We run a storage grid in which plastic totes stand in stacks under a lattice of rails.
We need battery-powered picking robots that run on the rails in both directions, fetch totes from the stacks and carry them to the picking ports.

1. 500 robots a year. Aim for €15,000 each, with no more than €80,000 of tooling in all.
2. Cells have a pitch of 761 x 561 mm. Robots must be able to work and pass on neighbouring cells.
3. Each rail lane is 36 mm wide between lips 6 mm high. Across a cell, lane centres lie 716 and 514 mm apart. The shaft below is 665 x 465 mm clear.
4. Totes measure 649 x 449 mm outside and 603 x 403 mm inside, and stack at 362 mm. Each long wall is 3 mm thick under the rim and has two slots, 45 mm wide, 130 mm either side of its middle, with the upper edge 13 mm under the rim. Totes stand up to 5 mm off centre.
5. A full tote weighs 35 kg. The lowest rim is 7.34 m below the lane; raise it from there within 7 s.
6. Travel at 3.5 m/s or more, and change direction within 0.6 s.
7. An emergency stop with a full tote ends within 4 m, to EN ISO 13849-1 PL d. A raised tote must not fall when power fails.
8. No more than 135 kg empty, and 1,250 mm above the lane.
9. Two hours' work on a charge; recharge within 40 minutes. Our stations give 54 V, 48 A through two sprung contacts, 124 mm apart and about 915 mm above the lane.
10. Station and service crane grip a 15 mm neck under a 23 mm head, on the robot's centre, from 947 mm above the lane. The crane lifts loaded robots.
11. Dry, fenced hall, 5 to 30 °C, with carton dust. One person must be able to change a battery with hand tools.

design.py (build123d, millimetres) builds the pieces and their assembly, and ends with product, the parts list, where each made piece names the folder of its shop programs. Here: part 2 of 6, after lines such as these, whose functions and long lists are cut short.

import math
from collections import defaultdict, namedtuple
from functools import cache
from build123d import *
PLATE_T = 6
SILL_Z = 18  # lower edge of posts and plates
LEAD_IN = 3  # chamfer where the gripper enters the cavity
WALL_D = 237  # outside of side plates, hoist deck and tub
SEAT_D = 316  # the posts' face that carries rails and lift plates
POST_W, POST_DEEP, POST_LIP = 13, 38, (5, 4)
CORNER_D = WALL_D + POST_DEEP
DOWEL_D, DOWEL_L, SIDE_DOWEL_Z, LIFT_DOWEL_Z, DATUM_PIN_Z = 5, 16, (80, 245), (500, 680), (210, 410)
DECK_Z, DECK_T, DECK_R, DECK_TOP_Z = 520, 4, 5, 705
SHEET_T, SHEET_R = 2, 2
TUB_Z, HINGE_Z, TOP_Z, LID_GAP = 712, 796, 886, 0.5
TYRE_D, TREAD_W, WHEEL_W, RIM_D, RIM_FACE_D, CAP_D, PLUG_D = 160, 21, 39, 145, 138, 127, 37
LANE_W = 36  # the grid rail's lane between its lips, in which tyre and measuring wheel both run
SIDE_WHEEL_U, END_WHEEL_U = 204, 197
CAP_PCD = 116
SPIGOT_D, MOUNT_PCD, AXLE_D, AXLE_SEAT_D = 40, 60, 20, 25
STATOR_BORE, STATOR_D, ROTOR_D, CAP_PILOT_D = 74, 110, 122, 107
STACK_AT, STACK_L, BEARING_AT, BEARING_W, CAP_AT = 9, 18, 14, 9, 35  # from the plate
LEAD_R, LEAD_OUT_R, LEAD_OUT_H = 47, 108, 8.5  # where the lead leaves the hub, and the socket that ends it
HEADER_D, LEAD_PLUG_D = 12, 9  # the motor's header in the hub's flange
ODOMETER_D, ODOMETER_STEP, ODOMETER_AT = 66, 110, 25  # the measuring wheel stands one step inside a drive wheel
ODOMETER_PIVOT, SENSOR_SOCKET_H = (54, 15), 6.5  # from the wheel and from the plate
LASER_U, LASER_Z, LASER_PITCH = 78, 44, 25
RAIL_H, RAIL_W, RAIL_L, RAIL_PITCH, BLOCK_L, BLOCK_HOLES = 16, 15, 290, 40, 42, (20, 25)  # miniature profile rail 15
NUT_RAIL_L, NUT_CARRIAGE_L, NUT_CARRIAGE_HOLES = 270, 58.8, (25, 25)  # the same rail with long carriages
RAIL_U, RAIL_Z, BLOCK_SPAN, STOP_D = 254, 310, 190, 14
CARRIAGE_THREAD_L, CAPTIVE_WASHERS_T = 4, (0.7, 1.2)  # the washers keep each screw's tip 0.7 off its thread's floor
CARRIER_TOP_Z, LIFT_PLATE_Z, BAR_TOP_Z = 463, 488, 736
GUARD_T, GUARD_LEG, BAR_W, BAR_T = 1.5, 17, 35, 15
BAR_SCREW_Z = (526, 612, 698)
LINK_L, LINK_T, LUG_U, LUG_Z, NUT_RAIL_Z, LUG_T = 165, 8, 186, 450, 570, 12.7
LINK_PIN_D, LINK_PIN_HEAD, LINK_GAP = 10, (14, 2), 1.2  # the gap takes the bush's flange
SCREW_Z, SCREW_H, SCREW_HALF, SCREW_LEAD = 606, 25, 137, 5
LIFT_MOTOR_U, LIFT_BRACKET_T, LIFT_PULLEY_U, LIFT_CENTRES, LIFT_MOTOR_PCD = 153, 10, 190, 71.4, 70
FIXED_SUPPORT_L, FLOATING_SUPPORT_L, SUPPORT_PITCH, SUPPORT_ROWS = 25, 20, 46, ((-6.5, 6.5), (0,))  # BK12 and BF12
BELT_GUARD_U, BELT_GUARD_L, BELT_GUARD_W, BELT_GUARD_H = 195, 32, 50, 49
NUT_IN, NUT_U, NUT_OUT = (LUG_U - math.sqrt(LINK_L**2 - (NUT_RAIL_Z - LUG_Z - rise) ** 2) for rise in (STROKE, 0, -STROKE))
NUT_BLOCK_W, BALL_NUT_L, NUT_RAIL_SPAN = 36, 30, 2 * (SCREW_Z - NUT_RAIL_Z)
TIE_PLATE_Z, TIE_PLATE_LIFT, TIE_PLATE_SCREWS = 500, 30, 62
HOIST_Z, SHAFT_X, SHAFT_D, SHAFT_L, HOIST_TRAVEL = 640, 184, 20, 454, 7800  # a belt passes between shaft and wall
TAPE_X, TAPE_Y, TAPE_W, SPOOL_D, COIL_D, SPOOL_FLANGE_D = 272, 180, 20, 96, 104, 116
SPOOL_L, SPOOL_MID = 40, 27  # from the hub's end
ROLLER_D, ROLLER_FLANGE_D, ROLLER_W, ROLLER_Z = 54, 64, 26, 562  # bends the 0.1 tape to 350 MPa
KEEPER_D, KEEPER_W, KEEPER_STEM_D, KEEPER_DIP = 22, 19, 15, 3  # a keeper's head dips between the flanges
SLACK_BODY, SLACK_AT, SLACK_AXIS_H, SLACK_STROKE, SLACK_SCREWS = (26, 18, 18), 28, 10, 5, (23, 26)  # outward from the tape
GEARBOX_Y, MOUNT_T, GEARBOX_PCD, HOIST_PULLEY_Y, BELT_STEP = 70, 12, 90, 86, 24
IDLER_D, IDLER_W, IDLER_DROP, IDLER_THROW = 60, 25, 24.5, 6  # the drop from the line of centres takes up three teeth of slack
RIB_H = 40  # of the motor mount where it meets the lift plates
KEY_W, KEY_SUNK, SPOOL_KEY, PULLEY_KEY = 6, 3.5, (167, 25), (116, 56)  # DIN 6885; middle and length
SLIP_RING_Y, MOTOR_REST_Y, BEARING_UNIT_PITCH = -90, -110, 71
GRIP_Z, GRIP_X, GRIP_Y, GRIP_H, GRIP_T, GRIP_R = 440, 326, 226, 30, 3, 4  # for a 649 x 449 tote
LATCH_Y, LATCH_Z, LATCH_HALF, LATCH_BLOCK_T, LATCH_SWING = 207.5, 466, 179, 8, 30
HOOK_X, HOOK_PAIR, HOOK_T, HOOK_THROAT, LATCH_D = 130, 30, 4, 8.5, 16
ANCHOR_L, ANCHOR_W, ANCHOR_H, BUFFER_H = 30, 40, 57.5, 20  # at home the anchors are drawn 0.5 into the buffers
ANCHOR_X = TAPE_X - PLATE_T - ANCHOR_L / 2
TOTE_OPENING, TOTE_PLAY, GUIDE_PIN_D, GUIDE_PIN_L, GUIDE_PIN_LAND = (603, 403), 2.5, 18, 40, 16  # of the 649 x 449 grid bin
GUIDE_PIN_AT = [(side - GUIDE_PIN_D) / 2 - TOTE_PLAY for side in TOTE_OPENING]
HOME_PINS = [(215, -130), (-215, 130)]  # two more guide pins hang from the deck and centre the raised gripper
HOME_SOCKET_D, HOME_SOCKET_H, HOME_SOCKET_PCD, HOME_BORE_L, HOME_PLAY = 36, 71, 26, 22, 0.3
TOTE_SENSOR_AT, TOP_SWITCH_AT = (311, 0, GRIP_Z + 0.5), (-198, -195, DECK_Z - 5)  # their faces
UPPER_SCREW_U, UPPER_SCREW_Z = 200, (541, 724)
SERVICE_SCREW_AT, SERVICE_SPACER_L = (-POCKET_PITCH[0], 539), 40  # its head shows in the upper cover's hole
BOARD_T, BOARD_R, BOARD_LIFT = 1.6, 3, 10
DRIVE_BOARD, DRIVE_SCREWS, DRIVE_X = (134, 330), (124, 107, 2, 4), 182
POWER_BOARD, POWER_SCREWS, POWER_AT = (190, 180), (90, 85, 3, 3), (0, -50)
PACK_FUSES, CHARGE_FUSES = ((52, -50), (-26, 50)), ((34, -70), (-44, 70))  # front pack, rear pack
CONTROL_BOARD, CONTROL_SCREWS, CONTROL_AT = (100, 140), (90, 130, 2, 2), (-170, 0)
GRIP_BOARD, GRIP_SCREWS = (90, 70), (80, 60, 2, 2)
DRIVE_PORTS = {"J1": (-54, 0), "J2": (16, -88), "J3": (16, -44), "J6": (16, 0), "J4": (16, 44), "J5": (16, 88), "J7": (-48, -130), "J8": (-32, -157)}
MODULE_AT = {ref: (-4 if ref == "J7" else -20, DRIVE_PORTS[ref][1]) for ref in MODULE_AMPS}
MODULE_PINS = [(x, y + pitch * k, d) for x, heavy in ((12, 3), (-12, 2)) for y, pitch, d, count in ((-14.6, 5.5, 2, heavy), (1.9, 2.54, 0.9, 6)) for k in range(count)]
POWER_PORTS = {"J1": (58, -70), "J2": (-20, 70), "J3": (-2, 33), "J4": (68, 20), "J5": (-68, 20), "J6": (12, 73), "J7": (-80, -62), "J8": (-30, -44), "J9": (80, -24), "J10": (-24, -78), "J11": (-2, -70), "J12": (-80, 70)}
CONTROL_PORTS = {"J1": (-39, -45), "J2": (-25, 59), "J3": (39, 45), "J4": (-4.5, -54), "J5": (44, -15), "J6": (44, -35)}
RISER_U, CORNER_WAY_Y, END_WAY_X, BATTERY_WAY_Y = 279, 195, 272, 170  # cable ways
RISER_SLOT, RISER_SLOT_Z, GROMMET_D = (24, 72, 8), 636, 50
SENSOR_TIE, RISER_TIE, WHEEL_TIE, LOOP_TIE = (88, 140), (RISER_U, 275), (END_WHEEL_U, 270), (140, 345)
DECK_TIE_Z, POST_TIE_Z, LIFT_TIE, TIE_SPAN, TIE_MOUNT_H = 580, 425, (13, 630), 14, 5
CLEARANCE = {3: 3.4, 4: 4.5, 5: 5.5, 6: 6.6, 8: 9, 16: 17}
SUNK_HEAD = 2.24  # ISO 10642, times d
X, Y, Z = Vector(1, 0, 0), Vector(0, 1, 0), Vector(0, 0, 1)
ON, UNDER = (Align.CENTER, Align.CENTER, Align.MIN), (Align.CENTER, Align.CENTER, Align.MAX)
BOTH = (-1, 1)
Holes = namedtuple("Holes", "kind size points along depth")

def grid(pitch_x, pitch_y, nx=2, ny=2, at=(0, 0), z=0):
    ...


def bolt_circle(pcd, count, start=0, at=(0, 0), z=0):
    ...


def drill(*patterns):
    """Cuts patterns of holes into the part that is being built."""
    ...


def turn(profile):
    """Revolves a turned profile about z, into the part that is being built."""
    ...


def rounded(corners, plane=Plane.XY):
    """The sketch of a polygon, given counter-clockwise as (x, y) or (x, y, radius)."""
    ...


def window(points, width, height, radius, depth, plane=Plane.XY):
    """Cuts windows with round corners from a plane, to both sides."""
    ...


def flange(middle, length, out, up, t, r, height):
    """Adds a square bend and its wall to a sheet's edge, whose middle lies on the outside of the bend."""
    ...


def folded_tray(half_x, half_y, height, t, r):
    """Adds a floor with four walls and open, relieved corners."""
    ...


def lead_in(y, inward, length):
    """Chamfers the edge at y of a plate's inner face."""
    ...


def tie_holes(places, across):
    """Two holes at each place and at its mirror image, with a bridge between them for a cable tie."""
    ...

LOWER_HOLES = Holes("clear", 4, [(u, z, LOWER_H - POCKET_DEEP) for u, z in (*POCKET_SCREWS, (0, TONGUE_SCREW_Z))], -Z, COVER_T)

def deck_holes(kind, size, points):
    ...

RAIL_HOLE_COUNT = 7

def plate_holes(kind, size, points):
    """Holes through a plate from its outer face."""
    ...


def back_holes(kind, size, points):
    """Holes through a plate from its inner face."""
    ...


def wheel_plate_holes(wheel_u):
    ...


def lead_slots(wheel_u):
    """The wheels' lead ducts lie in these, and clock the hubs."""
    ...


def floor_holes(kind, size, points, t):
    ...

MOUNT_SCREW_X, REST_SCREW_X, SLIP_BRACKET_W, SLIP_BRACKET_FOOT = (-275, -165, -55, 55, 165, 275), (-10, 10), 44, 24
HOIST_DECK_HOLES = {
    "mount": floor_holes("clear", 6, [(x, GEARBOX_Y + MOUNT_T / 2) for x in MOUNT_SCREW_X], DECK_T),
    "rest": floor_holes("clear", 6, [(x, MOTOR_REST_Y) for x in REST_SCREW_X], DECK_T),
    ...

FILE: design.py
def make_hoist_deck():
    """The cavity's roof: a channel between the four posts"""
    length, half = 2 * SEAT_D - 1, WALL_D - DECK_R - DECK_T
    with BuildPart() as deck:
        Box(length, 2 * half, DECK_T, align=ON)
        for s in BOTH:
            flange((0, s * half, 0), length, Y * s, Z, DECK_T, DECK_R, DECK_TOP_Z - DECK_Z)
            wall = Plane((0, s * WALL_D, -DECK_Z), X * -s, Y * s)
            window([(e * RISER_U, RISER_SLOT_Z) for e in BOTH], *RISER_SLOT, DECK_T, wall)
            window([(0, HOIST_Z)], 250, 100, 15, DECK_T, wall)  # for the battery's plug, and a hand at the belts
        window(grid(2 * TAPE_X, 2 * TAPE_Y), 14, TAPE_W + 12, 4, DECK_T)
        window(grid(226, 0, 2, 1, (0, -45)), 90, 190, 20, DECK_T)
        drill(*HOIST_DECK_HOLES.values())
    return deck.part


# ---------------------------------------------------------------- wheel: z = 0 on the plate that carries it

CLIP_AT = BEARING_AT + 2 * BEARING_W
STACK_TOP = STACK_AT + STACK_L
HUB_FLANGE_T, SPIGOT_L = 4.5, 5
SEAL_BORE, SEAL_D, SEAL_W = 120, 128, 4  # the lip seal that closes the motor's back
HUB_PROFILE = [(AXLE_SEAT_D, 0, 0.8), (SEAL_BORE, 0, 0.5), (SEAL_BORE, HUB_FLANGE_T, 0.5), (78, HUB_FLANGE_T), (78, STACK_AT), (STATOR_BORE - 0.05, STACK_AT), (STATOR_BORE - 0.05, STACK_TOP + 1, 1), (48, STACK_TOP + 1, 0.5), (48, 9), (AXLE_SEAT_D, 9)]
HUB_HOLES = [Holes("blind", 6, bolt_circle(MOUNT_PCD, 4, 45), Z, 12), Holes("drill", HEADER_D, [(0, LEAD_R, 0)], Z, HUB_FLANGE_T)]
AXLE_PROFILE = [(0, -SPIGOT_L), (SPIGOT_D - 0.03, -SPIGOT_L, 0.8), (SPIGOT_D - 0.03, 0), (AXLE_SEAT_D + 0.05, 0), (AXLE_SEAT_D + 0.05, BEARING_AT, 0.6), (AXLE_D - 0.01, BEARING_AT), (AXLE_D - 0.01, CLIP_AT), (19, CLIP_AT), (19, CLIP_AT + 1.3), (AXLE_D - 0.01, CLIP_AT + 1.3), (AXLE_D - 0.01, CLIP_AT + 4, 0.8), (0, CLIP_AT + 4)]  # DIN 471 groove
RIM_BACK, RIM_STEP, TYRE_BACK = 2.3, 33, 3
TYRE_FRONT = TYRE_BACK + LANE_W - 2
RIM_PROFILE = [(SEAL_D, RIM_BACK, 0.5), (RIM_D, RIM_BACK), (RIM_D, RIM_STEP), (RIM_FACE_D, RIM_STEP), (RIM_FACE_D, WHEEL_W, 1), (CAP_D + 0.5, WHEEL_W, 0.4), (CAP_D + 0.5, CAP_AT), (CAP_PILOT_D, CAP_AT, 0.8), (CAP_PILOT_D, STACK_TOP + 1), (ROTOR_D + 0.05, STACK_TOP + 1), (ROTOR_D + 0.05, RIM_BACK + SEAL_W, 0.6), (SEAL_D, RIM_BACK + SEAL_W)]
RIM_HOLES = Holes("tap", 4, bolt_circle(CAP_PCD, 4, z=CAP_AT), -Z, CAP_AT - STACK_TOP - 1)
CAP_PROFILE = [(PLUG_D - 0.02, 10, 0.4), (46, 10, 0.5), (46, 30.5), (CAP_PILOT_D - 0.05, 30.5, 0.4), (CAP_PILOT_D - 0.05, 32), (104.6, 32), (104.6, 34), (CAP_PILOT_D - 0.05, 34), (CAP_PILOT_D - 0.05, CAP_AT), (CAP_D, CAP_AT, 0.4), (CAP_D, WHEEL_W), (PLUG_D - 0.02, WHEEL_W, 0.6), (PLUG_D - 0.02, CLIP_AT + 2), (32, CLIP_AT + 2), (32, CLIP_AT), (PLUG_D - 0.02, CLIP_AT), (PLUG_D - 0.02, BEARING_AT), (39, BEARING_AT), (39, BEARING_AT - 1.6), (PLUG_D - 0.02, BEARING_AT - 1.6)]  # DIN 472 groove
CAP_HOLES = Holes("sunk", 4, bolt_circle(CAP_PCD, 4, z=WHEEL_W), -Z, WHEEL_W - CAP_AT)
TREAD_AT = (TYRE_BACK + TYRE_FRONT) / 2
TYRE_PROFILE = [(RIM_D, TYRE_BACK), (TYRE_D - 7, TYRE_BACK), (TYRE_D, TREAD_AT - TREAD_W / 2), (TYRE_D, TREAD_AT + TREAD_W / 2), (TYRE_D - 10, TYRE_FRONT), (RIM_FACE_D, TYRE_FRONT), (RIM_FACE_D, RIM_STEP), (RIM_D, RIM_STEP)]
ODOMETER_PROFILE = [(8, 0, 0.3), (58, 0, 0.5), (58, 2), (54, 2), (54, 8), (58, 8), (58, 10, 0.5), (8, 10)]


def make_wheel_hub():
    with BuildPart() as hub:
        turn(HUB_PROFILE)
        drill(*HUB_HOLES)
    return hub.part


def make_stub_axle():
    with BuildPart() as axle:
        turn(AXLE_PROFILE)
    return axle.part


def make_wheel_rim():
    with BuildPart() as rim:
        turn(RIM_PROFILE)
        drill(RIM_HOLES)
    return rim.part


def make_wheel_cap():
    with BuildPart() as cap:
        turn(CAP_PROFILE)
        drill(CAP_HOLES)
    return cap.part


def make_tyre():
    with BuildPart() as tyre:
        turn(TYRE_PROFILE)
    return tyre.part


def make_measuring_wheel():
    with BuildPart() as wheel:
        turn(ODOMETER_PROFILE)
    return wheel.part


# ---------------------------------------------------------------- wheel lift

BLOCK_Z = [RAIL_Z + s * BLOCK_SPAN / 2 for s in BOTH]
BLOCK_SCREW_Z = [z + s * BLOCK_HOLES[0] / 2 for z in BLOCK_Z for s in BOTH]
INNER_SCREW_U, OUTER_SCREW_U = (RAIL_U + s * BLOCK_HOLES[1] / 2 for s in BOTH)
LUG_L, LUG_W, LUG_PITCH = 44, 25.4, 28  # from flat bar 1 x 1/2 inch
RAIL_ACCESS_Z = (170, 250, 270, 310, 350, 370, 450)  # the second rail is tightened through these, as the carrier lines it up
CARRIER_HOLES = {
    **wheel_plate_holes(END_WHEEL_U),
    "blocks": back_holes("clear", 3, [(s * u, z) for s in BOTH for u in (INNER_SCREW_U, OUTER_SCREW_U) for z in BLOCK_SCREW_Z]),
    "lugs": back_holes("sunk", 5, [p for s in BOTH for p in grid(LUG_PITCH, 0, 2, 1, (s * LUG_U, LUG_Z))]),
    "access": back_holes("drill", 6, [(-RAIL_U, z) for z in RAIL_ACCESS_Z]),
    "standoffs": back_holes("tap", 4, LOWER_HOLES.points),
}


def make_carrier_plate():
    with BuildPart() as plate:
        with BuildSketch():
            with Locations((0, (SILL_Z + CARRIER_TOP_Z) / 2)):
                RectangleRounded(2 * CORNER_D - 7, CARRIER_TOP_Z - SILL_Z, 3)
        extrude(amount=PLATE_T)
        window([(0, 190)], 120, 190, 25, PLATE_T)
        lead_slots(END_WHEEL_U)
        lead_in(SILL_Z, 1, 2 * CORNER_D)
        drill(*CARRIER_HOLES.values(), tie_holes([SENSOR_TIE, WHEEL_TIE], X), tie_holes([LOOP_TIE], Y))
    return plate.part


def guard_holes(hand):
    return Holes("clear", 3, [(hand * (OUTER_SCREW_U - CORNER_D), z, GUARD_T) for z in BLOCK_SCREW_Z], -Z, GUARD_T)


def edge_guard(hand):
    """An angle over the carrier's edge that shields the rail; its outside corner lies on the y axis."""
    flat, length, middle = GUARD_LEG - 2 * GUARD_T - 1, CARRIER_TOP_Z - SILL_Z, (SILL_Z + CARRIER_TOP_Z) / 2
    with BuildPart() as guard:
        with Locations((-2 * GUARD_T - flat / 2, middle)):
            Box(flat, length, GUARD_T, align=ON)
        flange((-2 * GUARD_T, middle, GUARD_T), length, X, -Z, GUARD_T, GUARD_T, GUARD_LEG)
        if hand < 0:
            mirror(about=Plane.YZ, mode=Mode.REPLACE)
        drill(guard_holes(hand))
    return guard.part


def make_right_edge_guard():
    return edge_guard(1)


def make_left_edge_guard():
    return edge_guard(-1)


SUPPORT_U = (SCREW_HALF + FIXED_SUPPORT_L / 2, -SCREW_HALF - FLOATING_SUPPORT_L / 2)
LIFT_BELT_U, BRACKET_PITCH = LIFT_PULLEY_U - 14, 22
SWITCH_LEAD = 6  # a nut block's edge passes each end switch this far before the stroke ends
LIFT_SWITCH_U = (NUT_BLOCK_W / 2 - SWITCH_LEAD - round(NUT_IN), SWITCH_LEAD - NUT_BLOCK_W / 2 - round(NUT_OUT))
LIFT_SWITCH_Z = SCREW_Z + 12
BELT_GUARD_HOLES = Holes("clear", 4, grid(0, 24, 1, 2, (11, 0), BELT_GUARD_H - GUARD_T), Z, GUARD_T)
LIFT_PLATE_HOLES = {
    "posts": plate_holes("clear", 6, [(s * RAIL_U, z) for s in BOTH for z in BAR_SCREW_Z]),
    "dowels": plate_holes("ream", DOWEL_D, [(s * RAIL_U, z) for s in BOTH for z in LIFT_DOWEL_Z]),
    "rib": plate_holes("sunk", 6, [(s * (GEARBOX_Y + MOUNT_T / 2), DECK_Z + DECK_T + RIB_H / 2) for s in BOTH]),  # one for each end of the robot
    "rails": plate_holes("tap", 3, grid(RAIL_PITCH, NUT_RAIL_SPAN, RAIL_HOLE_COUNT, 2, (0, SCREW_Z))),
    "supports": plate_holes("tap", 6, [p for u, rows in zip(SUPPORT_U, SUPPORT_ROWS) for row in rows for p in grid(0, SUPPORT_PITCH, 1, 2, (u + row, SCREW_Z))]),
    "guard": plate_holes("tap", 4, [(BELT_GUARD_U + u, SCREW_Z + z) for u, z, _ in BELT_GUARD_HOLES.points]),
    "bracket": plate_holes("sunk", 5, grid(0, BRACKET_PITCH, 1, 2, (LIFT_MOTOR_U + LIFT_BRACKET_T / 2, SCREW_Z))),
    "switches": plate_holes("fine", 8, [(u, LIFT_SWITCH_Z) for u in LIFT_SWITCH_U]),
    "service": plate_holes("tap", 8, [SERVICE_SCREW_AT]),
    "standoffs": plate_holes("tap", 4, [(s * u, z) for u, z in ((TIE_PLATE_SCREWS / 2, TIE_PLATE_Z), (UPPER_SCREW_U, UPPER_SCREW_Z[0])) for s in BOTH]),
}


def make_lift_plate():
    with BuildPart() as plate:
        with BuildSketch():
            with Locations((0, (LIFT_PLATE_Z + TUB_Z - 2) / 2)):
                RectangleRounded(2 * (CORNER_D - POST_LIP[1] - 1), TUB_Z - 2 - LIFT_PLATE_Z, 3)
        extrude(amount=PLATE_T)
        window([(LIFT_BELT_U + 3, SCREW_Z)], 20, 44, 3, PLATE_T)  # for the belt
        window([(0, 540)], 56, 34, 8, PLATE_T)  # for the carrier's cables
        window(grid(130, 0, 2, 1, (0, 672)), 80, 40, 12, PLATE_T)
        drill(*LIFT_PLATE_HOLES.values(), tie_holes([LIFT_TIE], X))
    return plate.part


TIE_PLATE_HOLES = deck_holes("clear", 4, grid(TIE_PLATE_SCREWS, 0, 2, 1))


def make_tie_plate():
    """Holds the fixed end of the carrier's cable loops clear of the carrier"""
    with BuildPart() as plate:
        with BuildSketch():
            RectangleRounded(TIE_PLATE_SCREWS + 14, 16, 3)
        extrude(amount=SHEET_T)
        drill(TIE_PLATE_HOLES, tie_holes([(LIFT_TIE[0], 0)], X))
    return plate.part


def make_belt_guard():
    """Drawn lying on its top, with its end wall at x = 0; the screw's fixed support closes its open side"""
    bend = 2 * GUARD_T
    length, half = BELT_GUARD_L - bend, BELT_GUARD_W / 2 - bend
    with BuildPart() as guard:
        with Locations((-bend - length / 2, 0)):
            Box(length, 2 * half, GUARD_T, align=ON)
        for s in BOTH:
            flange((-bend - length / 2, s * half, 0), length - GUARD_T, Y * s, Z, GUARD_T, GUARD_T, BELT_GUARD_H - 1)
        flange((-bend, 0, 0), 2 * half - GUARD_T, X, Z, GUARD_T, GUARD_T, BELT_GUARD_H - bend)
        flange((-GUARD_T, 0, BELT_GUARD_H - bend), 2 * half - GUARD_T, Z, X, GUARD_T, GUARD_T, 20)
        drill(BELT_GUARD_HOLES)
    return guard.part


BAR_HOLES = Holes("sunk", 6, [(RAIL_U - CORNER_D + BAR_W / 2, z - (LIFT_PLATE_Z + BAR_TOP_Z) / 2, BAR_T) for z in BAR_SCREW_Z], -Z, BAR_T)


def make_frame_bar():
    with BuildPart() as bar:
        Box(BAR_W, BAR_TOP_Z - LIFT_PLATE_Z, BAR_T, align=ON)
        drill(BAR_HOLES)
    return bar.part


# The nut block bridges two carriages, one each side of the screw; its origin is the middle of the lower one's top.
NUT_AXIS = (SCREW_Z - NUT_RAIL_Z, SCREW_H - RAIL_H)
NUT_BLOCK_L, NUT_BOSS = 110, (32, 30)  # a bridge over both carriages, with the ball nut in its boss
LINK_PIN_SEAT = Holes("ream", LINK_PIN_D, [(0, 0, 0)], Z, LUG_T)
LINK_PIN_RECESS = Holes("recess", LINK_PIN_HEAD[0] + 1, [(0, 0, 0)], Z, LINK_PIN_HEAD[1] + 0.2)
PIN_NECK, PIN_BACK, PIN_CLIP, JOURNAL_D = LINK_PIN_RECESS.depth - LUG_T, 0.2 - LUG_T, LINK_GAP + LINK_T + 0.2, LINK_PIN_D - 0.04
LINK_PIN_PROFILE = [(0, PIN_BACK), (LINK_PIN_HEAD[0], PIN_BACK, 0.4), (LINK_PIN_HEAD[0], PIN_NECK), (LINK_PIN_D + 0.03, PIN_NECK), (LINK_PIN_D + 0.03, -0.5), (JOURNAL_D, 0), (JOURNAL_D, PIN_CLIP), (9.6, PIN_CLIP), (9.6, PIN_CLIP + 1.1), (JOURNAL_D, PIN_CLIP + 1.1), (JOURNAL_D, PIN_CLIP + 3.2, 0.6), (0, PIN_CLIP + 3.2)]  # DIN 471 groove
NUT_BLOCK_HOLES = {
    "nut": Holes("fine", 22, [(NUT_BLOCK_W / 2, *NUT_AXIS)], -X, NUT_BLOCK_W),
    "carriage": Holes("sunk", 3, [p for y in (0, NUT_RAIL_SPAN) for p in grid(*NUT_CARRIAGE_HOLES, at=(0, y), z=LUG_T)], -Z, LUG_T),
    "pin": LINK_PIN_SEAT,
}
LUG_HOLES = [Holes("tap", 5, grid(LUG_PITCH, 0, 2, 1), Z, LUG_T), LINK_PIN_SEAT]
LINK_HOLES = Holes("ream", LINK_PIN_D + 2, [(0, 0, LINK_T), (LINK_L, 0, LINK_T)], -Z, LINK_T)
LIFT_BRACKET_BACK = LIFT_CENTRES - SCREW_H - PLATE_T  # from the motor's axis to the lift plate
LIFT_BRACKET_HOLES = {
    "pilot": Holes("drill", 52, [(0, 0, LIFT_BRACKET_T)], -Z, LIFT_BRACKET_T),  # the motor slides 1 each way to tension its belt
    "motor": Holes("drill", 7, bolt_circle(LIFT_MOTOR_PCD, 4, 45, z=LIFT_BRACKET_T), -Z, LIFT_BRACKET_T),
    "foot": Holes("blind", 5, grid(BRACKET_PITCH, 0, 2, 1, (0, LIFT_BRACKET_BACK), LIFT_BRACKET_T / 2), -Y, 11),
}
LIFT_BRACKET_OUTLINE = [(-34, -33, 6), (34, -33, 6), (34, 33, 6), (18, 33, 3), (18, LIFT_BRACKET_BACK), (-18, LIFT_BRACKET_BACK), (-18, 33, 3), (-34, 33, 6)]


def make_nut_block():
    with BuildPart() as block:
        with BuildSketch(Plane.YZ):
            with Locations((NUT_AXIS[0], LUG_T / 2)):
                Rectangle(NUT_BLOCK_L, LUG_T)
            with Locations(NUT_AXIS):
                Rectangle(*NUT_BOSS)
        extrude(amount=NUT_BLOCK_W / 2, both=True)
        drill(*NUT_BLOCK_HOLES.values())
        drill(LINK_PIN_RECESS)
    return block.part


def make_link_lug():
    with BuildPart() as lug:
        Box(LUG_L, LUG_W, LUG_T, align=ON)
        drill(*LUG_HOLES)
        drill(LINK_PIN_RECESS)
    return lug.part


def make_link_pin():
    """Pressed through a lug or nut block from behind, where the carrier or a carriage shuts its head in"""
    with BuildPart() as pin:
        turn(LINK_PIN_PROFILE)
    return pin.part


def make_lift_link():
    with BuildPart() as link:
        with BuildSketch():
            SlotCenterPoint((LINK_L / 2, 0), (0, 0), 24)
        extrude(amount=LINK_T)
        drill(LINK_HOLES)
    return link.part


def make_lift_motor_bracket():
    with BuildPart() as bracket:
        extrude(rounded(LIFT_BRACKET_OUTLINE), LIFT_BRACKET_T)
        drill(*LIFT_BRACKET_HOLES.values())
    return bracket.part


# ---------------------------------------------------------------- hoist

AXIS_H = HOIST_Z - DECK_Z - DECK_T  # of motor and shafts above the deck
MOUNT_HALF = [(SEAT_D, -AXIS_H), (SEAT_D, RIB_H - AXIS_H), (140, RIB_H - AXIS_H, 30), (112, 46, 10)]
MOUNT_OUTLINE = MOUNT_HALF + [(-x, *rest) for x, *rest in reversed(MOUNT_HALF)]
MOUNT_HOLES = {
    "pilot": Holes("bore", 70, [(0, 0, MOUNT_T)], -Z, MOUNT_T),
    "gearbox": Holes("sunk", 6, bolt_circle(GEARBOX_PCD, 4, 45, z=MOUNT_T), -Z, MOUNT_T),
    "idlers": Holes("tap", 8, [(s * (SHAFT_X / 2 + IDLER_THROW), s * IDLER_DROP, MOUNT_T) for s in BOTH], -Z, MOUNT_T),
    "foot": Holes("blind", 6, [(x, -AXIS_H, MOUNT_T / 2) for x in MOUNT_SCREW_X], Y, 14),
    **{f"end {s}": Holes("blind", 6, [(s * SEAT_D, RIB_H / 2 - AXIS_H, MOUNT_T / 2)], X * -s, 14) for s in BOTH},
}
SHAFT_KEYS = [(-SPOOL_KEY[0], SPOOL_KEY[1]), SPOOL_KEY, PULLEY_KEY]
SHAFT_PROFILE = [(0, -SHAFT_L / 2), (SHAFT_D - 0.01, -SHAFT_L / 2, 1), (SHAFT_D - 0.01, SHAFT_L / 2, 1), (0, SHAFT_L / 2)]  # h6
CHANNEL = [SPOOL_MID + s * (TAPE_W + 1) / 2 for s in BOTH]
SPOOL_PROFILE = [(SHAFT_D + 0.02, 0, 0.5), (40, 0, 0.5), (40, 14), (SPOOL_FLANGE_D, 14, 0.5), (SPOOL_FLANGE_D, CHANNEL[0]), (SPOOL_D, CHANNEL[0]), (SPOOL_D, CHANNEL[1]), (SPOOL_FLANGE_D, CHANNEL[1]), (SPOOL_FLANGE_D, SPOOL_L, 0.5), (84, SPOOL_L, 0.5), (84, 28), (SHAFT_D + 0.02, 28, 0.5)]
TERMINAL_R, TERMINAL_AT, WIRE_WAY_R = 39, 34, 27  # the tape's terminal in the spool's recess, and the way of its wire
SPOOL_HOLES = [Holes("tap", 6, [(0, 20, 7)], -Y, 11), Holes("drill", 4, [(0, SPOOL_D / 2, TERMINAL_AT)], -Y, 7), Holes("drill", 8, [(0, WIRE_WAY_R, 28)], -Z, 14)]
KEYWAY_TO = SHAFT_D / 2 + 2.8
ROLLER_BUSH_L = 20
ROLLER_PROFILE = [(12, 0, 0.5), (ROLLER_FLANGE_D, 0, 0.5), (ROLLER_FLANGE_D, 2), (ROLLER_D, 2), (ROLLER_D, ROLLER_W - 2), (ROLLER_FLANGE_D, ROLLER_W - 2), (ROLLER_FLANGE_D, ROLLER_W, 0.5), (13.9, ROLLER_W, 0.5), (13.9, ROLLER_W - ROLLER_BUSH_L), (12, ROLLER_W - ROLLER_BUSH_L)]  # its bush is pressed 0.1 tight against the step
ROLLER_AT = WALL_D - DECK_T - TAPE_Y - ROLLER_W / 2  # from the deck's wall
ROLLER_CLIP_AT = ROLLER_AT + ROLLER_W + 0.3
ROLLER_PIN_PROFILE = [(0, 0), (18, 0, 0.5), (18, ROLLER_AT - 0.3, 0.5), (9.96, ROLLER_AT - 0.3), (9.96, ROLLER_CLIP_AT), (9.6, ROLLER_CLIP_AT), (9.6, ROLLER_CLIP_AT + 1.1), (9.96, ROLLER_CLIP_AT + 1.1), (9.96, ROLLER_CLIP_AT + 3.2, 0.6), (0, ROLLER_CLIP_AT + 3.2)]  # DIN 471 groove
END_THREAD = Holes("blind", 8, [(0, 0, 0)], Z, 15)
SLIP_RING_SCREWS = grid(24, 0, 2, 1, (0, -20))  # about the shaft
KEEPER_AT = WALL_D - DECK_T - TAPE_Y - KEEPER_W / 2  # from the deck's wall
KEEPER_PROFILE = [(0, 0), (KEEPER_STEM_D, 0, 0.5), (KEEPER_STEM_D, KEEPER_AT), (KEEPER_D, KEEPER_AT, 0.5), (KEEPER_D, KEEPER_AT + KEEPER_W, 0.5), (0, KEEPER_AT + KEEPER_W)]
KEEPER_THREAD = Holes("blind", 4, [(0, 0, 0)], Z, 14)


def make_hoist_motor_mount():
    """A rib along the whole deck, which takes the hoist's torque out to both lift plates"""
    with BuildPart() as mount:
        extrude(rounded(MOUNT_OUTLINE), MOUNT_T)
        drill(*MOUNT_HOLES.values())
    return mount.part


NUT_PLATE_T = 8
NUT_PLATE_HOLES = Holes("tap", 8, grid(BEARING_UNIT_PITCH, 0, 2, 1), Z, NUT_PLATE_T)


def make_bearing_nut_plate():
    """Sits over a bearing unit's boss, and spreads both bolts' pull over its zinc flange"""
    with BuildPart() as plate:
        with BuildSketch():
            Circle(35)
            SlotOverall(BEARING_UNIT_PITCH + 24, 24)
            Circle(26.5, mode=Mode.SUBTRACT)
        extrude(amount=NUT_PLATE_T)
        drill(NUT_PLATE_HOLES)
    return plate.part


REST_HOLES = Holes("blind", 6, [(x, 0, 0) for x in REST_SCREW_X], Z, 14)


def make_motor_rest():
    """Stands under the tail of the 80 mm motor"""
    with BuildPart() as rest:
        Box(40, MOUNT_T, AXIS_H - 40, align=ON)
        drill(REST_HOLES)
    return rest.part


def make_hoist_shaft():
    with BuildPart() as shaft:
        turn(SHAFT_PROFILE)
        with BuildSketch(Plane.YZ.offset(SHAFT_D / 2 - KEY_SUNK)):
            for middle, length in SHAFT_KEYS:
                with Locations((0, middle)):
                    SlotOverall(length, KEY_W, rotation=90)
        extrude(amount=KEY_W, mode=Mode.SUBTRACT)
    return shaft.part


def make_tape_spool():
    with BuildPart() as spool:
        turn(SPOOL_PROFILE)
        Box(KEYWAY_TO, KEY_W, SPOOL_L, align=(Align.MIN, Align.CENTER, Align.MIN), mode=Mode.SUBTRACT)
        drill(*SPOOL_HOLES)
    return spool.part


def make_tape_roller():
    with BuildPart() as roller:
        turn(ROLLER_PROFILE)
    return roller.part


def make_roller_pin():
    with BuildPart() as pin:
        turn(ROLLER_PIN_PROFILE)
        drill(END_THREAD)
    return pin.part


def make_tape_keeper():
    """Stands clear of a taut tape, and shuts a slack one in between the flanges of its spool or roller"""
    with BuildPart() as keeper:
        turn(KEEPER_PROFILE)
        drill(KEEPER_THREAD)
    return keeper.part


def make_slip_ring_bracket():
    """Its foot lies toward +y; the outside of its upright is y = 0."""
    bend = SHEET_T + SHEET_R
    with BuildPart() as bracket:
        with Locations((0, (SLIP_BRACKET_FOOT + bend) / 2)):
            Box(SLIP_BRACKET_W, SLIP_BRACKET_FOOT - bend, SHEET_T, align=ON)
        flange((0, bend, 0), SLIP_BRACKET_W, -Y, Z, SHEET_T, SHEET_R, AXIS_H - 13)
        with BuildSketch():  # it is set to the shaft
            with Locations(*grid(24, 0, 2, 1, (0, 16))):
                SlotOverall(8, CLEARANCE[4])
        extrude(amount=SHEET_T, mode=Mode.SUBTRACT)
        drill(Holes("clear", 4, [(x, 0, AXIS_H + z) for x, z, _ in SLIP_RING_SCREWS], Y, SHEET_T))
    return bracket.part


# ---------------------------------------------------------------- gripper

LATCH_H = LATCH_Z - GRIP_Z - GRIP_T  # of the latch shafts above the tray
LATCH_FOOT = (-16, 2)  # outward from the shaft
WORM_SCREWS = grid(33, 18, at=(-7.5, 0))
ANCHOR_PITCH, CLAMP_PITCH, CLAMP_Z, CLAMP_W = 20, 29, 42, ANCHOR_W + 2
MOUTH_R, MOUTH_L = 30, 6  # seat and clamp curve away from the tape, which bends to 320 MPa at most
GRIPPER_TRAY_HOLES = {
    "blocks": floor_holes("sunk", 4, [(x, s * (LATCH_Y + y)) for x in (-LATCH_HALF - LATCH_BLOCK_T / 2, LATCH_HALF + LATCH_BLOCK_T / 2) for s in BOTH for y in LATCH_FOOT], GRIP_T),
    "anchors": floor_holes("sunk", 4, [p for at in grid(2 * ANCHOR_X, 2 * TAPE_Y) for p in grid(0, ANCHOR_PITCH, 1, 2, at)], GRIP_T),
    "pins": floor_holes("clear", 8, grid(2 * GUIDE_PIN_AT[0], 2 * GUIDE_PIN_AT[1]), GRIP_T),
    "sensor": floor_holes("fine", 8, [TOTE_SENSOR_AT], GRIP_T),
    "sockets": floor_holes("sunk", 4, [p for at in HOME_PINS for p in bolt_circle(HOME_SOCKET_PCD, 3, at=at)], GRIP_T),
    "board": floor_holes("drill", 4.2, grid(*GRIP_SCREWS), GRIP_T),
}
LATCH_BLOCK_OUTLINE = [(-31, -LATCH_H), (11, -LATCH_H), (14.5, 4 - LATCH_H), (14.5, 16, 3), (-31, 16, 3)]
LATCH_BLOCK_HOLES = {
    "bush": Holes("ream", 12, [(0, 0, LATCH_BLOCK_T)], -Z, LATCH_BLOCK_T),
    "motor": Holes("clear", 3, [(x, y, LATCH_BLOCK_T) for x, y, _ in WORM_SCREWS], -Z, LATCH_BLOCK_T),
    "foot": Holes("blind", 4, [(x, -LATCH_H, LATCH_BLOCK_T / 2) for x in LATCH_FOOT], Y, 10.5),
}
LATCH_SHOULDER, LATCH_END = LATCH_HALF - 1.3, LATCH_HALF + 6

LATCH_SHAFT_PROFILE = [(0, -LATCH_END), (9.95, -LATCH_END, 0.5), (9.95, -LATCH_SHOULDER), (LATCH_D, -LATCH_SHOULDER), (LATCH_D, LATCH_SHOULDER), (9.95, LATCH_SHOULDER), (9.95, LATCH_END, 0.5), (0, LATCH_END)]
LATCH_SHAFT_HOLES = [Holes("drill", 6.05, [(0, 0, LATCH_END)], -Z, 15), Holes("tap", 3, [(0, LATCH_D / 2, LATCH_HALF - 4.5)], -Y, 6)]
ANCHOR_HOLES = [Holes("blind", 4, grid(0, ANCHOR_PITCH, 1, 2), Z, 15), *(Holes(kind, size, grid(0, CLAMP_PITCH, 1, 2, (ANCHOR_L / 2, 0), z), -X, depth) for kind, size, z, depth in (("blind", 4, CLAMP_Z / 2, 12), ("drill", 5, CLAMP_Z, ANCHOR_L)))]
CLAMP_SEAT_HOLES = {"anchor": plate_holes("clear", 4, grid(CLAMP_PITCH, 0, 2, 1, (0, -CLAMP_Z / 2))), "clamp": plate_holes("tap", 4, grid(CLAMP_PITCH, 0, 2, 1))}
CLAMP_HOLES = Holes("clear", 4, grid(CLAMP_PITCH, 0, 2, 1, z=HOOK_T), -Z, HOOK_T)
GUIDE_PIN_PROFILE = [(0, 0), (GUIDE_PIN_D, 0, 0.5), (GUIDE_PIN_D, GUIDE_PIN_LAND), (5, GUIDE_PIN_L, 0.8), (0, GUIDE_PIN_L)]
HOME_BORE, HOME_CORE_D = GUIDE_PIN_D + 2 * HOME_PLAY, 16
HOME_SOCKET_PROFILE = [(HOME_CORE_D, 0), (HOME_SOCKET_D, 0, 0.5), (HOME_SOCKET_D, HOME_SOCKET_H, 0.5), (HOME_BORE, HOME_SOCKET_H, LEAD_IN), (HOME_BORE, HOME_SOCKET_H - HOME_BORE_L), (HOME_CORE_D, HOME_SOCKET_H - HOME_BORE_L)]
HOME_SOCKET_HOLES = Holes("blind", 4, bolt_circle(HOME_SOCKET_PCD, 3), Z, 15)


def make_gripper_tray():
    with BuildPart() as tray:
        folded_tray(GRIP_X, GRIP_Y, GRIP_H, GRIP_T, GRIP_R)
        window(grid(2 * HOOK_X, 2 * (LATCH_Y - HOOK_THROAT) - 38), HOOK_PAIR + 16, 38, 4, GRIP_T)  # the shut hooks stop on their outer edges
        window(grid(380, 0, 2, 1), 190, 120, 25, GRIP_T)
        drill(*GRIPPER_TRAY_HOLES.values())
    return tray.part


def make_latch_block():
    with BuildPart() as block:
        extrude(rounded(LATCH_BLOCK_OUTLINE), LATCH_BLOCK_T)
        drill(*LATCH_BLOCK_HOLES.values())
    return block.part


def make_latch_shaft():
    with BuildPart() as shaft:
        turn(LATCH_SHAFT_PROFILE)
        drill(*LATCH_SHAFT_HOLES)
    return shaft.part


def make_tote_hook():
    """Its toe reaches outward (+x), 13 into a slot under the tote's rim. The slot's edge lies inboard of the pivot, so the load holds it shut"""
    with BuildPart() as hook:
        with BuildSketch():
            add(rounded([(-HOOK_THROAT - 10, 12, 12), (-HOOK_THROAT - 10, -52, 5), (0, -52, 2), (7, -44, 1), (7, -41, 1), (-HOOK_THROAT, -41, 1), (-HOOK_THROAT, -12, 3), (12, -12, 10), (12, 12, 12)]))
            Circle(LATCH_D / 2 + 0.1, mode=Mode.SUBTRACT)
        extrude(amount=HOOK_T)
    return hook.part


def make_tape_anchor():
    """Insulates its tape from the tray, and meets a buffer at the top of the hoist."""
    with BuildPart() as anchor:
        Box(ANCHOR_L, ANCHOR_W, ANCHOR_H, align=ON)
        drill(*ANCHOR_HOLES)
    return anchor.part


def bell_mouth(face, inward):
    """Curves the top of a jaw's face, which lies at z = face, away from the tape."""
    start = ANCHOR_H - CLAMP_Z - MOUTH_L
    with BuildSketch(Plane.YZ) as relief:
        with Locations((start + MOUTH_L, face)):
            Rectangle(2 * MOUTH_L, 2)
        with Locations((start, face + inward * MOUTH_R)):
            Circle(MOUTH_R, mode=Mode.SUBTRACT)
    extrude(relief.sketch, ANCHOR_W, both=True, mode=Mode.SUBTRACT)


def clamp_seat_blank():
    with BuildPart() as blank:
        with BuildSketch():
            with Locations((0, ANCHOR_H - CLAMP_Z)):
                RectangleRounded(CLAMP_W, ANCHOR_H - 10, 3, align=(Align.CENTER, Align.MAX))
        extrude(amount=PLATE_T)
    return blank.part


def make_clamp_seat():
    """The tape's bared end is slid between seat and clamp until the gripper hangs level"""
    with BuildPart() as seat:
        add(clamp_seat_blank())
        bell_mouth(PLATE_T, -1)
        drill(*CLAMP_SEAT_HOLES.values())
    return seat.part


def tape_clamp_blank():
    with BuildPart() as blank:
        with BuildSketch():
            RectangleRounded(CLAMP_W, 2 * (ANCHOR_H - CLAMP_Z), 3)
        extrude(amount=HOOK_T)
        drill(CLAMP_HOLES)
    return blank.part


def make_tape_clamp():
    with BuildPart() as clamp:
        add(tape_clamp_blank())
        bell_mouth(0, 1)
    return clamp.part


def make_guide_pin():
    with BuildPart() as pin:
        turn(GUIDE_PIN_PROFILE)
        drill(END_THREAD)
    return pin.part


def make_home_socket():
    """Rises onto a pin under the deck, so that the gripper cannot swing while the robot drives"""
    with BuildPart() as socket:
        turn(HOME_SOCKET_PROFILE)
        drill(HOME_SOCKET_HOLES)
    return socket.part


# ---------------------------------------------------------------- boards

MEGA_FIT_PEGS, MEGA_FIT_PITCH = (21.74, 3.18), 5.7  # their span on a six-way header, and how far they stand off its middle


def bare_board(size, screws, *pegs):
    with BuildPart() as board:
        with BuildSketch():
            RectangleRounded(*size, BOARD_R)
        extrude(amount=BOARD_T)
        drill(Holes("drill", 3.2, grid(*screws), Z, BOARD_T), *(Holes("drill", d, points, Z, BOARD_T) for d, points in pegs))
    return board.part


def make_drive_board():
    pegs = grid(0, MEGA_FIT_PEGS[0], 1, 2, tuple(Vector(DRIVE_PORTS["J7"]) - X * MEGA_FIT_PEGS[1]))
    heavy_pins = [Vector(at) + Vector(x, y) * (-1 if ref == "J7" else 1) for ref, at in MODULE_AT.items() for x, y, d in MODULE_PINS if d == 2]
    return bare_board(DRIVE_BOARD, DRIVE_SCREWS, (3, pegs), (2, heavy_pins))


def make_power_board():
    pegs = grid(MEGA_FIT_PEGS[0] - MEGA_FIT_PITCH, 0, 2, 1, tuple(Vector(POWER_PORTS["J8"]) + Y * MEGA_FIT_PEGS[1]))
    charge_pins = [p for ref in ("J11", "J12") for p in grid(0, 7.2, 1, 2, POWER_PORTS[ref])]  # XT60
    return bare_board(POWER_BOARD, POWER_SCREWS, (4.4, grid(0, 14, 1, 2, POWER_PORTS["J3"])), (2.4, [(*at, 0) for at in PACK_FUSES + CHARGE_FUSES]), (3, pegs), (4.5, charge_pins))


def make_controller_board():
    headers = (("J1", -X, 10.7), ("J2", Y, 4.7), ("J3", X, 7.7))  # Micro-Fit: the way each faces, and the span of its pegs
    pegs = [Vector(CONTROL_PORTS[ref]) + out * 5.82 + out.cross(Z) * (s * span / 2) for ref, out, span in headers for s in BOTH]
    return bare_board(CONTROL_BOARD, CONTROL_SCREWS, (3, pegs))


def make_gripper_board():
    return bare_board(GRIP_BOARD, GRIP_SCREWS)


# ---------------------------------------------------------------- standard parts

HEX_KEY = {3: 2, 4: 2.5, 5: 3, 6: 4, 8: 5}
BUTTON_HEAD = {3: 5.7, 4: 7.6, 5: 9.5, 6: 10.5, 8: 14}
CAP_HEAD = {3: 5.5, 4: 7, 6: 10, 8: 13}
SHOULDER_SCREW = {6: (5, 9.5, 10, 4.5), 10: (8, 16, 16, 4)}  # thread, its length, head, its height


def rod(d, start, end, bore=0, mode=Mode.ADD):
    """Adds a cylinder or tube along z to the part that is being built."""
    with BuildSketch(Plane.XY.offset(start)) as section:
        Circle(d / 2)
        if bore:
            Circle(bore / 2, mode=Mode.SUBTRACT)
    extrude(section.sketch, end - start, mode=mode)


def hexagon(flats, start, end, mode=Mode.ADD):
    with BuildSketch(Plane.XY.offset(start)) as section:
        RegularPolygon(flats / 2, 6, major_radius=False)
    extrude(section.sketch, end - start, mode=mode)


def slab(width, height, start, end, radius=0, at=(0, 0), mode=Mode.ADD):
    with BuildSketch(Plane.XY.offset(start)) as section:
        with Locations(at):
            RectangleRounded(width, height, radius) if radius else Rectangle(width, height)
    extrude(section.sketch, end - start, mode=mode)


def make_turned(*profile):
    with BuildPart() as part:
        turn(profile)
    return part.part


def make_ring(bore, d, start, end):
    return make_turned((bore, start), (d, start), (d, end), (bore, end))


def make_button_screw(d, length):
    head, high = BUTTON_HEAD[d] / 2, 0.55 * d
    with BuildPart() as screw:
        with BuildSketch(Plane.XZ):
            with BuildLine():
                Polyline((0.4 * d, high), (0, high), (0, -length), (d / 2, -length), (d / 2, 0), (head, 0))
                RadiusArc((head, 0), (0.4 * d, high), -head)
            make_face()
        revolve(axis=Axis.Z)
        hexagon(HEX_KEY[d], high / 3, high, Mode.SUBTRACT)
    return screw.part


def make_sunk_screw(d, length):
    with BuildPart() as screw:
        turn([(0, -length), (d, -length), (d, (1 - SUNK_HEAD) * d / 2), (SUNK_HEAD * d, 0), (0, 0)])
        hexagon(HEX_KEY[d], -0.4 * d, 0, Mode.SUBTRACT)
    return screw.part


def make_cap_screw(d, length):
    with BuildPart() as screw:
        turn([(0, -length), (d, -length), (d, 0), (CAP_HEAD[d], 0), (CAP_HEAD[d], d), (0, d)])
        hexagon(0.8 * d, d / 2, d, Mode.SUBTRACT)
    return screw.part


def make_washer_screw(d, length, washers):
    """A cap screw with captive washers of that height."""
    with BuildPart() as screw:
        add(Pos(0, 0, washers) * make_cap_screw(d, length))
        rod(2 * d, 0, washers)
    return screw.part


def make_set_screw(d, length):
    with BuildPart() as screw:
        turn([(0, -length), (d, -length, 0.12 * d), (d, 0), (0, 0)])
        hexagon(d / 2, -2, 0, Mode.SUBTRACT)
    return screw.part


def make_shoulder_screw(d, length):
    thread, thread_l, head, high = SHOULDER_SCREW[d]
    with BuildPart() as screw:
        turn([(0, -thread_l), (thread, -thread_l), (thread, 0), (d - 0.04, 0), (d - 0.04, length), (head, length), (head, length + high, 0.5), (0, length + high)])
        hexagon(HEX_KEY[thread], length + high - 3.5, length + high, Mode.SUBTRACT)
    return screw.part


def make_wing_screw(d, length):
    with BuildPart() as screw:
        turn([(0, -length), (d, -length), (d, 0), (10, 0), (10, 2.5, 1), (0, 2.5)])
        extrude(rounded([(-10, 1, 1), (10, 1, 1), (10, 5.5, 2), (-10, 5.5, 2)], Plane.XZ), 1, both=True)
    return screw.part


def make_flat_wing_screw(d, length):
    """Its wings fold down, and so stay inside the robot's footprint."""
    with BuildPart() as screw:
        turn([(0, -length), (d, -length), (d, 0), (10, 0), (10, 2.3, 1), (0, 2.3)])
        slab(20, 3.5, 0.4, 1.9, 1.5)
    return screw.part


def make_dowel():
    return make_turned((0, 0), (DOWEL_D, 0, 0.5), (DOWEL_D, DOWEL_L, 0.5), (0, DOWEL_L))


def make_nut(d, flats, height):
    with BuildPart() as nut:
        hexagon(flats, 0, height)
        rod(d, 0, height, mode=Mode.SUBTRACT)
    return nut.part


def make_hex_standoff(length):
    with BuildPart() as standoff:
        hexagon(7, 0, length)
        rod(4, -6, 0)
        rod(4, length - 9, length, mode=Mode.SUBTRACT)
    return standoff.part


def make_rivet(grip):
    return make_turned((0, -grip - 2.4), (4, -grip - 2), (7, -grip), (4, -grip), (4, 0), (7, 0), (4, 2), (0, 2.4))


def make_shaft_circlip(groove, t, lug, back, hole, wide, gap):
    """DIN 471, as it sits in its groove."""
    inner, across = groove / 2, (gap + wide) / 2
    with BuildPart() as clip:
        with BuildSketch() as flat:
            with Locations((0, 0.2 * back)):
                Circle(inner + 0.8 * back)
            with Locations((-across, -0.6 * inner), (across, -0.6 * inner)):
                Rectangle(wide, inner + lug, align=(Align.CENTER, Align.MAX))
            Circle(inner + lug, mode=Mode.INTERSECT)
            Circle(inner, mode=Mode.SUBTRACT)
            Rectangle(gap, inner + 2 * lug, align=(Align.CENTER, Align.MAX), mode=Mode.SUBTRACT)
            fillet(flat.vertices(), 0.15 * back)
            with Locations(*((s * across, -math.sqrt((inner + lug - hole) ** 2 - across**2)) for s in BOTH)):
                Circle(hole / 2, mode=Mode.SUBTRACT)
        extrude(amount=t)
    return clip.part


def make_bore_circlip(groove, t, lug, back, hole, gap):
    """DIN 472, as it sits in its groove."""
    outer, across = groove / 2, gap / 2 + hole
    eyes = [(s * across, -math.sqrt((outer - lug + hole) ** 2 - across**2)) for s in BOTH]
    with BuildPart() as clip:
        with BuildSketch():
            Circle(outer)
            with Locations((0, -0.2 * back)):
                Circle(outer - 0.8 * back, mode=Mode.SUBTRACT)
            with Locations(*eyes):
                Circle(hole + 0.1)
                Circle(hole / 2, mode=Mode.SUBTRACT)
            Rectangle(gap, groove, align=(Align.CENTER, Align.MAX), mode=Mode.SUBTRACT)
        extrude(amount=t)
    return clip.part


def make_o_ring(bore, cord):
    with BuildPart() as ring:
        Torus((bore + cord) / 2, cord / 2)
    return ring.part


def make_key(length):
    with BuildPart() as key:
        with BuildSketch():
            SlotOverall(length, KEY_W)
        extrude(amount=KEY_W)
    return key.part


def make_flanged_bush(bore, flange_d, length):
    outside = bore + 2.04  # tight in an H7 seat
    return make_turned((bore, 1 - length), (outside, 1 - length, 0.3), (outside, 0), (flange_d, 0), (flange_d, 1), (bore, 1))


def make_grommet(hole):
    bore, lip = hole - 8, hole + 6
    return make_turned((bore, -4.2, 1), (lip, -4.2, 1), (lip, -SHEET_T), (hole, -SHEET_T), (hole, 0), (lip, 0), (lip, 2.2, 1), (bore, 2.2, 1))


def make_oblong_grommet():
    width, height, radius = RISER_SLOT
    with BuildPart() as grommet:
        slab(width, height, -DECK_T, 0, radius)
        for start in (-DECK_T - 1.5, 0):
            slab(width + 4, height + 4, start, start + 1.5, radius + 2)
        slab(width - 4, height - 4, -DECK_T - 1.5, 1.5, radius - 2, mode=Mode.SUBTRACT)
    return grommet.part


def make_tie_mount():
    with BuildPart() as mount:
        slab(19, 19, 0, 1.5, 2)
        slab(10, 6, 1.5, TIE_MOUNT_H)
        slab(6, 6, 1.5, TIE_MOUNT_H - 1.2, mode=Mode.SUBTRACT)
    return mount.part


# ---------------------------------------------------------------- bought units: wheels and rail sensors

STATOR_SLOTS, ROTOR_POLES, WINDING_H = 18, 20, 2.5
SENSOR_SOCKET_R = 23  # from the middle of a sensor to the mouth of its socket
LASER_HOLES = Holes("clear", 3, grid(0, LASER_PITCH, 1, 2, (6, 0), 11), -Z, 11)


def make_wheel_stator():
    with BuildPart() as stack:
        with BuildSketch(Plane.XY.offset(STACK_AT)):
            Circle(STATOR_D / 2)
            Circle(STATOR_BORE / 2, mode=Mode.SUBTRACT)
            with PolarLocations(STATOR_D / 2, STATOR_SLOTS):
                Rectangle(5, 2, mode=Mode.SUBTRACT)
        extrude(amount=STACK_L)
    return stack.part


def make_wheel_windings():
    with BuildPart() as windings:
        with BuildSketch(Plane.XY.offset(STACK_AT - WINDING_H), Plane.XY.offset(STACK_TOP)):
            Circle(STATOR_D / 2 - 3)
            Circle(STATOR_BORE / 2 + 3, mode=Mode.SUBTRACT)
            with PolarLocations(STATOR_D / 2 - 3, STATOR_SLOTS):
                Rectangle(18, 1.5, mode=Mode.SUBTRACT)
        extrude(amount=WINDING_H)
    return windings.part


def make_hall_board():
    with BuildPart() as board:
        with BuildSketch(Plane.XY.offset(STACK_AT - WINDING_H - 1)):
            SlotArc(Edge.make_circle(49, start_angle=50, end_angle=130), 18)
        extrude(amount=1)
    return board.part


def make_motor_header():
    """Stands on the Hall board, and drops into the hub's flange as the stator goes on."""
    top = STACK_AT - WINDING_H - 1
    return make_turned((LEAD_PLUG_D + 0.1, 0), (HEADER_D - 0.1, 0, 0.4), (HEADER_D - 0.1, top), (0, top), (0, HUB_FLANGE_T), (LEAD_PLUG_D + 0.1, HUB_FLANGE_T)).moved(Pos(0, LEAD_R))


def make_wheel_rotor():
    with BuildPart() as rotor:
        with BuildSketch(Plane.XY.offset(STACK_AT - 1)):
            Circle(ROTOR_D / 2)
            Circle(STATOR_D / 2 + 0.6, mode=Mode.SUBTRACT)
            with PolarLocations(STATOR_D / 2, ROTOR_POLES):
                Rectangle(5, 1.5, mode=Mode.SUBTRACT)
        extrude(amount=STACK_L + 2)
    return rotor.part


def make_lead_duct():
    """A flat lead, plugged into the motor's header from behind the hub. It runs up to a sealed socket, M12 Y-coded to IEC 61076-2-113."""
    with BuildPart() as duct:
        slab(10.4, LEAD_OUT_R - LEAD_R + 6, -5.5, 0, at=(0, (LEAD_OUT_R + LEAD_R - 6) / 2))
        slab(17, 14, 0, 2 * LEAD_OUT_H - 1, at=(0, LEAD_OUT_R - 7))
        with BuildSketch(Plane((0, LEAD_OUT_R, LEAD_OUT_H), z_dir=-Y)):
            Circle(6)
            Circle(4, mode=Mode.SUBTRACT)
        extrude(amount=9, mode=Mode.SUBTRACT)
        with Locations((0, LEAD_R)):
            Cylinder(LEAD_PLUG_D / 2, HUB_FLANGE_T, align=ON)
    return duct.part


def make_hub_plug():
    outside = PLUG_D + 0.3
    return make_turned((PLUG_D - 4, WHEEL_W - 5), (outside, WHEEL_W - 5, 0.6), (outside, WHEEL_W), (0, WHEEL_W), (0, WHEEL_W - 2), (PLUG_D - 4, WHEEL_W - 2))


def make_motor_seal():
    """Its greased lip looks outward, and is drawn 0.2 into the hub's flange."""
    return make_turned((SEAL_D - 2.4, 0), (SEAL_D + 0.3, 0), (SEAL_D + 0.3, SEAL_W, 0.4), (SEAL_BORE + 1.6, SEAL_W), (SEAL_BORE - 0.4, 1), (SEAL_BORE + 1.6, 0.6), (SEAL_BORE + 3, SEAL_W - 1.2), (SEAL_D - 2.4, SEAL_W - 1.2))


def sensor_socket():
    """Adds an M8 socket that looks along y."""
    with Locations(Plane((0, SENSOR_SOCKET_R, SENSOR_SOCKET_H), z_dir=Y)):
        Cylinder(4, 9, align=UNDER)


def make_encoder_pivot():
    return make_turned((6, 0), (18, 0), (18, 1.5), (12, 1.5), (12, 20.1), (16, 20.1), (16, 22, 0.5), (0, 22), (0, 12), (6, 12))


def make_rail_encoder():
    """Encoder and arm are one housing, with the torsion spring inside its eye."""
    with BuildPart() as encoder:
        with BuildSketch(Plane.XY.offset(1.6)):
            SlotCenterPoint(Vector(ODOMETER_PIVOT) / 2, (0, 0), 20)
            with Locations(ODOMETER_PIVOT):
                Circle(6.05, mode=Mode.SUBTRACT)
        extrude(amount=18.4)
        rod(30, 1.6, 22)
        sensor_socket()
        rod(10.1, 8, 22, mode=Mode.SUBTRACT)
    return encoder.part


def make_rail_encoder_shaft():
    return make_turned((0, 8), (10, 8), (10, ODOMETER_AT), (7.98, ODOMETER_AT), (7.98, ODOMETER_AT + 9.5), (5, ODOMETER_AT + 9.5), (5, ODOMETER_AT - 4), (0, ODOMETER_AT - 4))


def make_rail_laser():
    with BuildPart() as laser:
        slab(20, 32, 0, 11, 1.5)
        sensor_socket()
        drill(LASER_HOLES, Holes("drill", 7, [(-3, -16, 6)], Y, 1))
    return laser.part


# ---------------------------------------------------------------- bought units: lift and hoist

RAIL_HOLES = Holes("clear", 3, grid(RAIL_PITCH, 0, RAIL_HOLE_COUNT, 1, z=5.5), -Z, 5.5)
CARRIAGE_THREADS, NUT_CARRIAGE_THREADS = ([Holes("tap", 3, grid(*pitch, z=RAIL_H), -Z, CARRIAGE_THREAD_L)] for pitch in (BLOCK_HOLES, NUT_CARRIAGE_HOLES))
LIFT_MOTOR_THREADS = [Holes("tap", 5, bolt_circle(LIFT_MOTOR_PCD, 4, 45), -Z, 8)]
GEARBOX_THREADS = [Holes("tap", 6, bolt_circle(GEARBOX_PCD, 4, 45), -Z, 14)]
WORM_THREADS = [Holes("tap", 3, WORM_SCREWS, -Z, 5)]
SLIP_RING_THREADS = [Holes("tap", 4, SLIP_RING_SCREWS, Z, 8)]
UNIT_HOLES = Holes("drill", 10, grid(BEARING_UNIT_PITCH, 0, 2, 1, z=8), -Z, 8)
SLACK_HOLES = Holes("clear", 3, grid(0, SLACK_SCREWS[1], 1, 2, (SLACK_SCREWS[0], 0), 2), -Z, 2)
SLACK_AXIS = Plane((SLACK_AT, 0, SLACK_AXIS_H), z_dir=-X)
LIFT_MOTOR_L, GEARBOX_L, HOIST_MOTOR_L, BRAKE_L, SWITCH_L = 125, 85, 115, 65, 45
LATCH_MOTOR_L, LATCH_CAN_AT = 76, 12.5  # from its shaft and from its face


def rail_section(length, play, mode):
    half = RAIL_W / 2 + play
    right = [(half, 0), (half, 4.5), (half - 1.2, 6.3), (half, 8), (half, 10 + play)]
    extrude(rounded(right + [(-y, z) for y, z in reversed(right)], Plane.YZ), length / 2, both=True, mode=mode)


def make_profile_rail(length):
    with BuildPart() as rail:
        rail_section(length, 0, Mode.ADD)
        drill(RAIL_HOLES, Holes("drill", 6, RAIL_HOLES.points, Z, 5))
    return rail.part


def make_rail_carriage(length, threads):
    with BuildPart() as carriage:
        slab(length - 15, 32, 4, RAIL_H)
        slab(length, 31, 4, RAIL_H - 0.6)
        rail_section(length, 0.05, Mode.SUBTRACT)
        drill(*threads)
    return carriage.part


def make_ball_screw():
    h, clip = SCREW_HALF, SUPPORT_U[1]
    floating_end = [(0, -h - 16), (10, -h - 16, 0.5), (10, clip - 1.1), (9.6, clip - 1.1), (9.6, clip), (10, clip), (10, -h)]  # DIN 471 groove
    with BuildPart() as screw:
        turn([*floating_end, (16, -h, 0.8), (16, -3), (12, -3), (12, 3), (16, 3), (16, h, 0.8), (12, h), (12, h + 32), (10, h + 32), (10, LIFT_PULLEY_U, 0.5), (0, LIFT_PULLEY_U)])
        slab(10, 1, LIFT_PULLEY_U - 10, LIFT_PULLEY_U, at=(0, 5), mode=Mode.SUBTRACT)
    return screw.part


def make_ball_nut():
    return make_turned((16, -14), (22, -14, 1), (22, 0), (28, 0), (28, BALL_NUT_L, 1), (16, BALL_NUT_L))


def support_holes(rows):
    return Holes("clear", 6, [(s * SUPPORT_PITCH / 2, 6, row) for row in rows for s in BOTH], -Y, SCREW_H + 6)


def support_unit(length, rows):
    holes = support_holes(rows)
    with BuildPart() as support:
        outline = [(-30, -SCREW_H), (30, -SCREW_H), (30, 7.5), (17, 7.5), (17, 18, 2), (-17, 18, 2), (-17, 7.5), (-30, 7.5)]
        extrude(rounded(outline), length / 2, both=True)
        rod(18.1, -length, length, mode=Mode.SUBTRACT)
        drill(holes, Holes("drill", 11, holes.points, Y, 1.5))
    return support.part


def make_fixed_support():
    return support_unit(FIXED_SUPPORT_L, SUPPORT_ROWS[0])


def make_floating_support():
    return support_unit(FLOATING_SUPPORT_L, SUPPORT_ROWS[1])


def pitch_radius(belt, teeth):
    return belt.pitch * teeth / math.tau
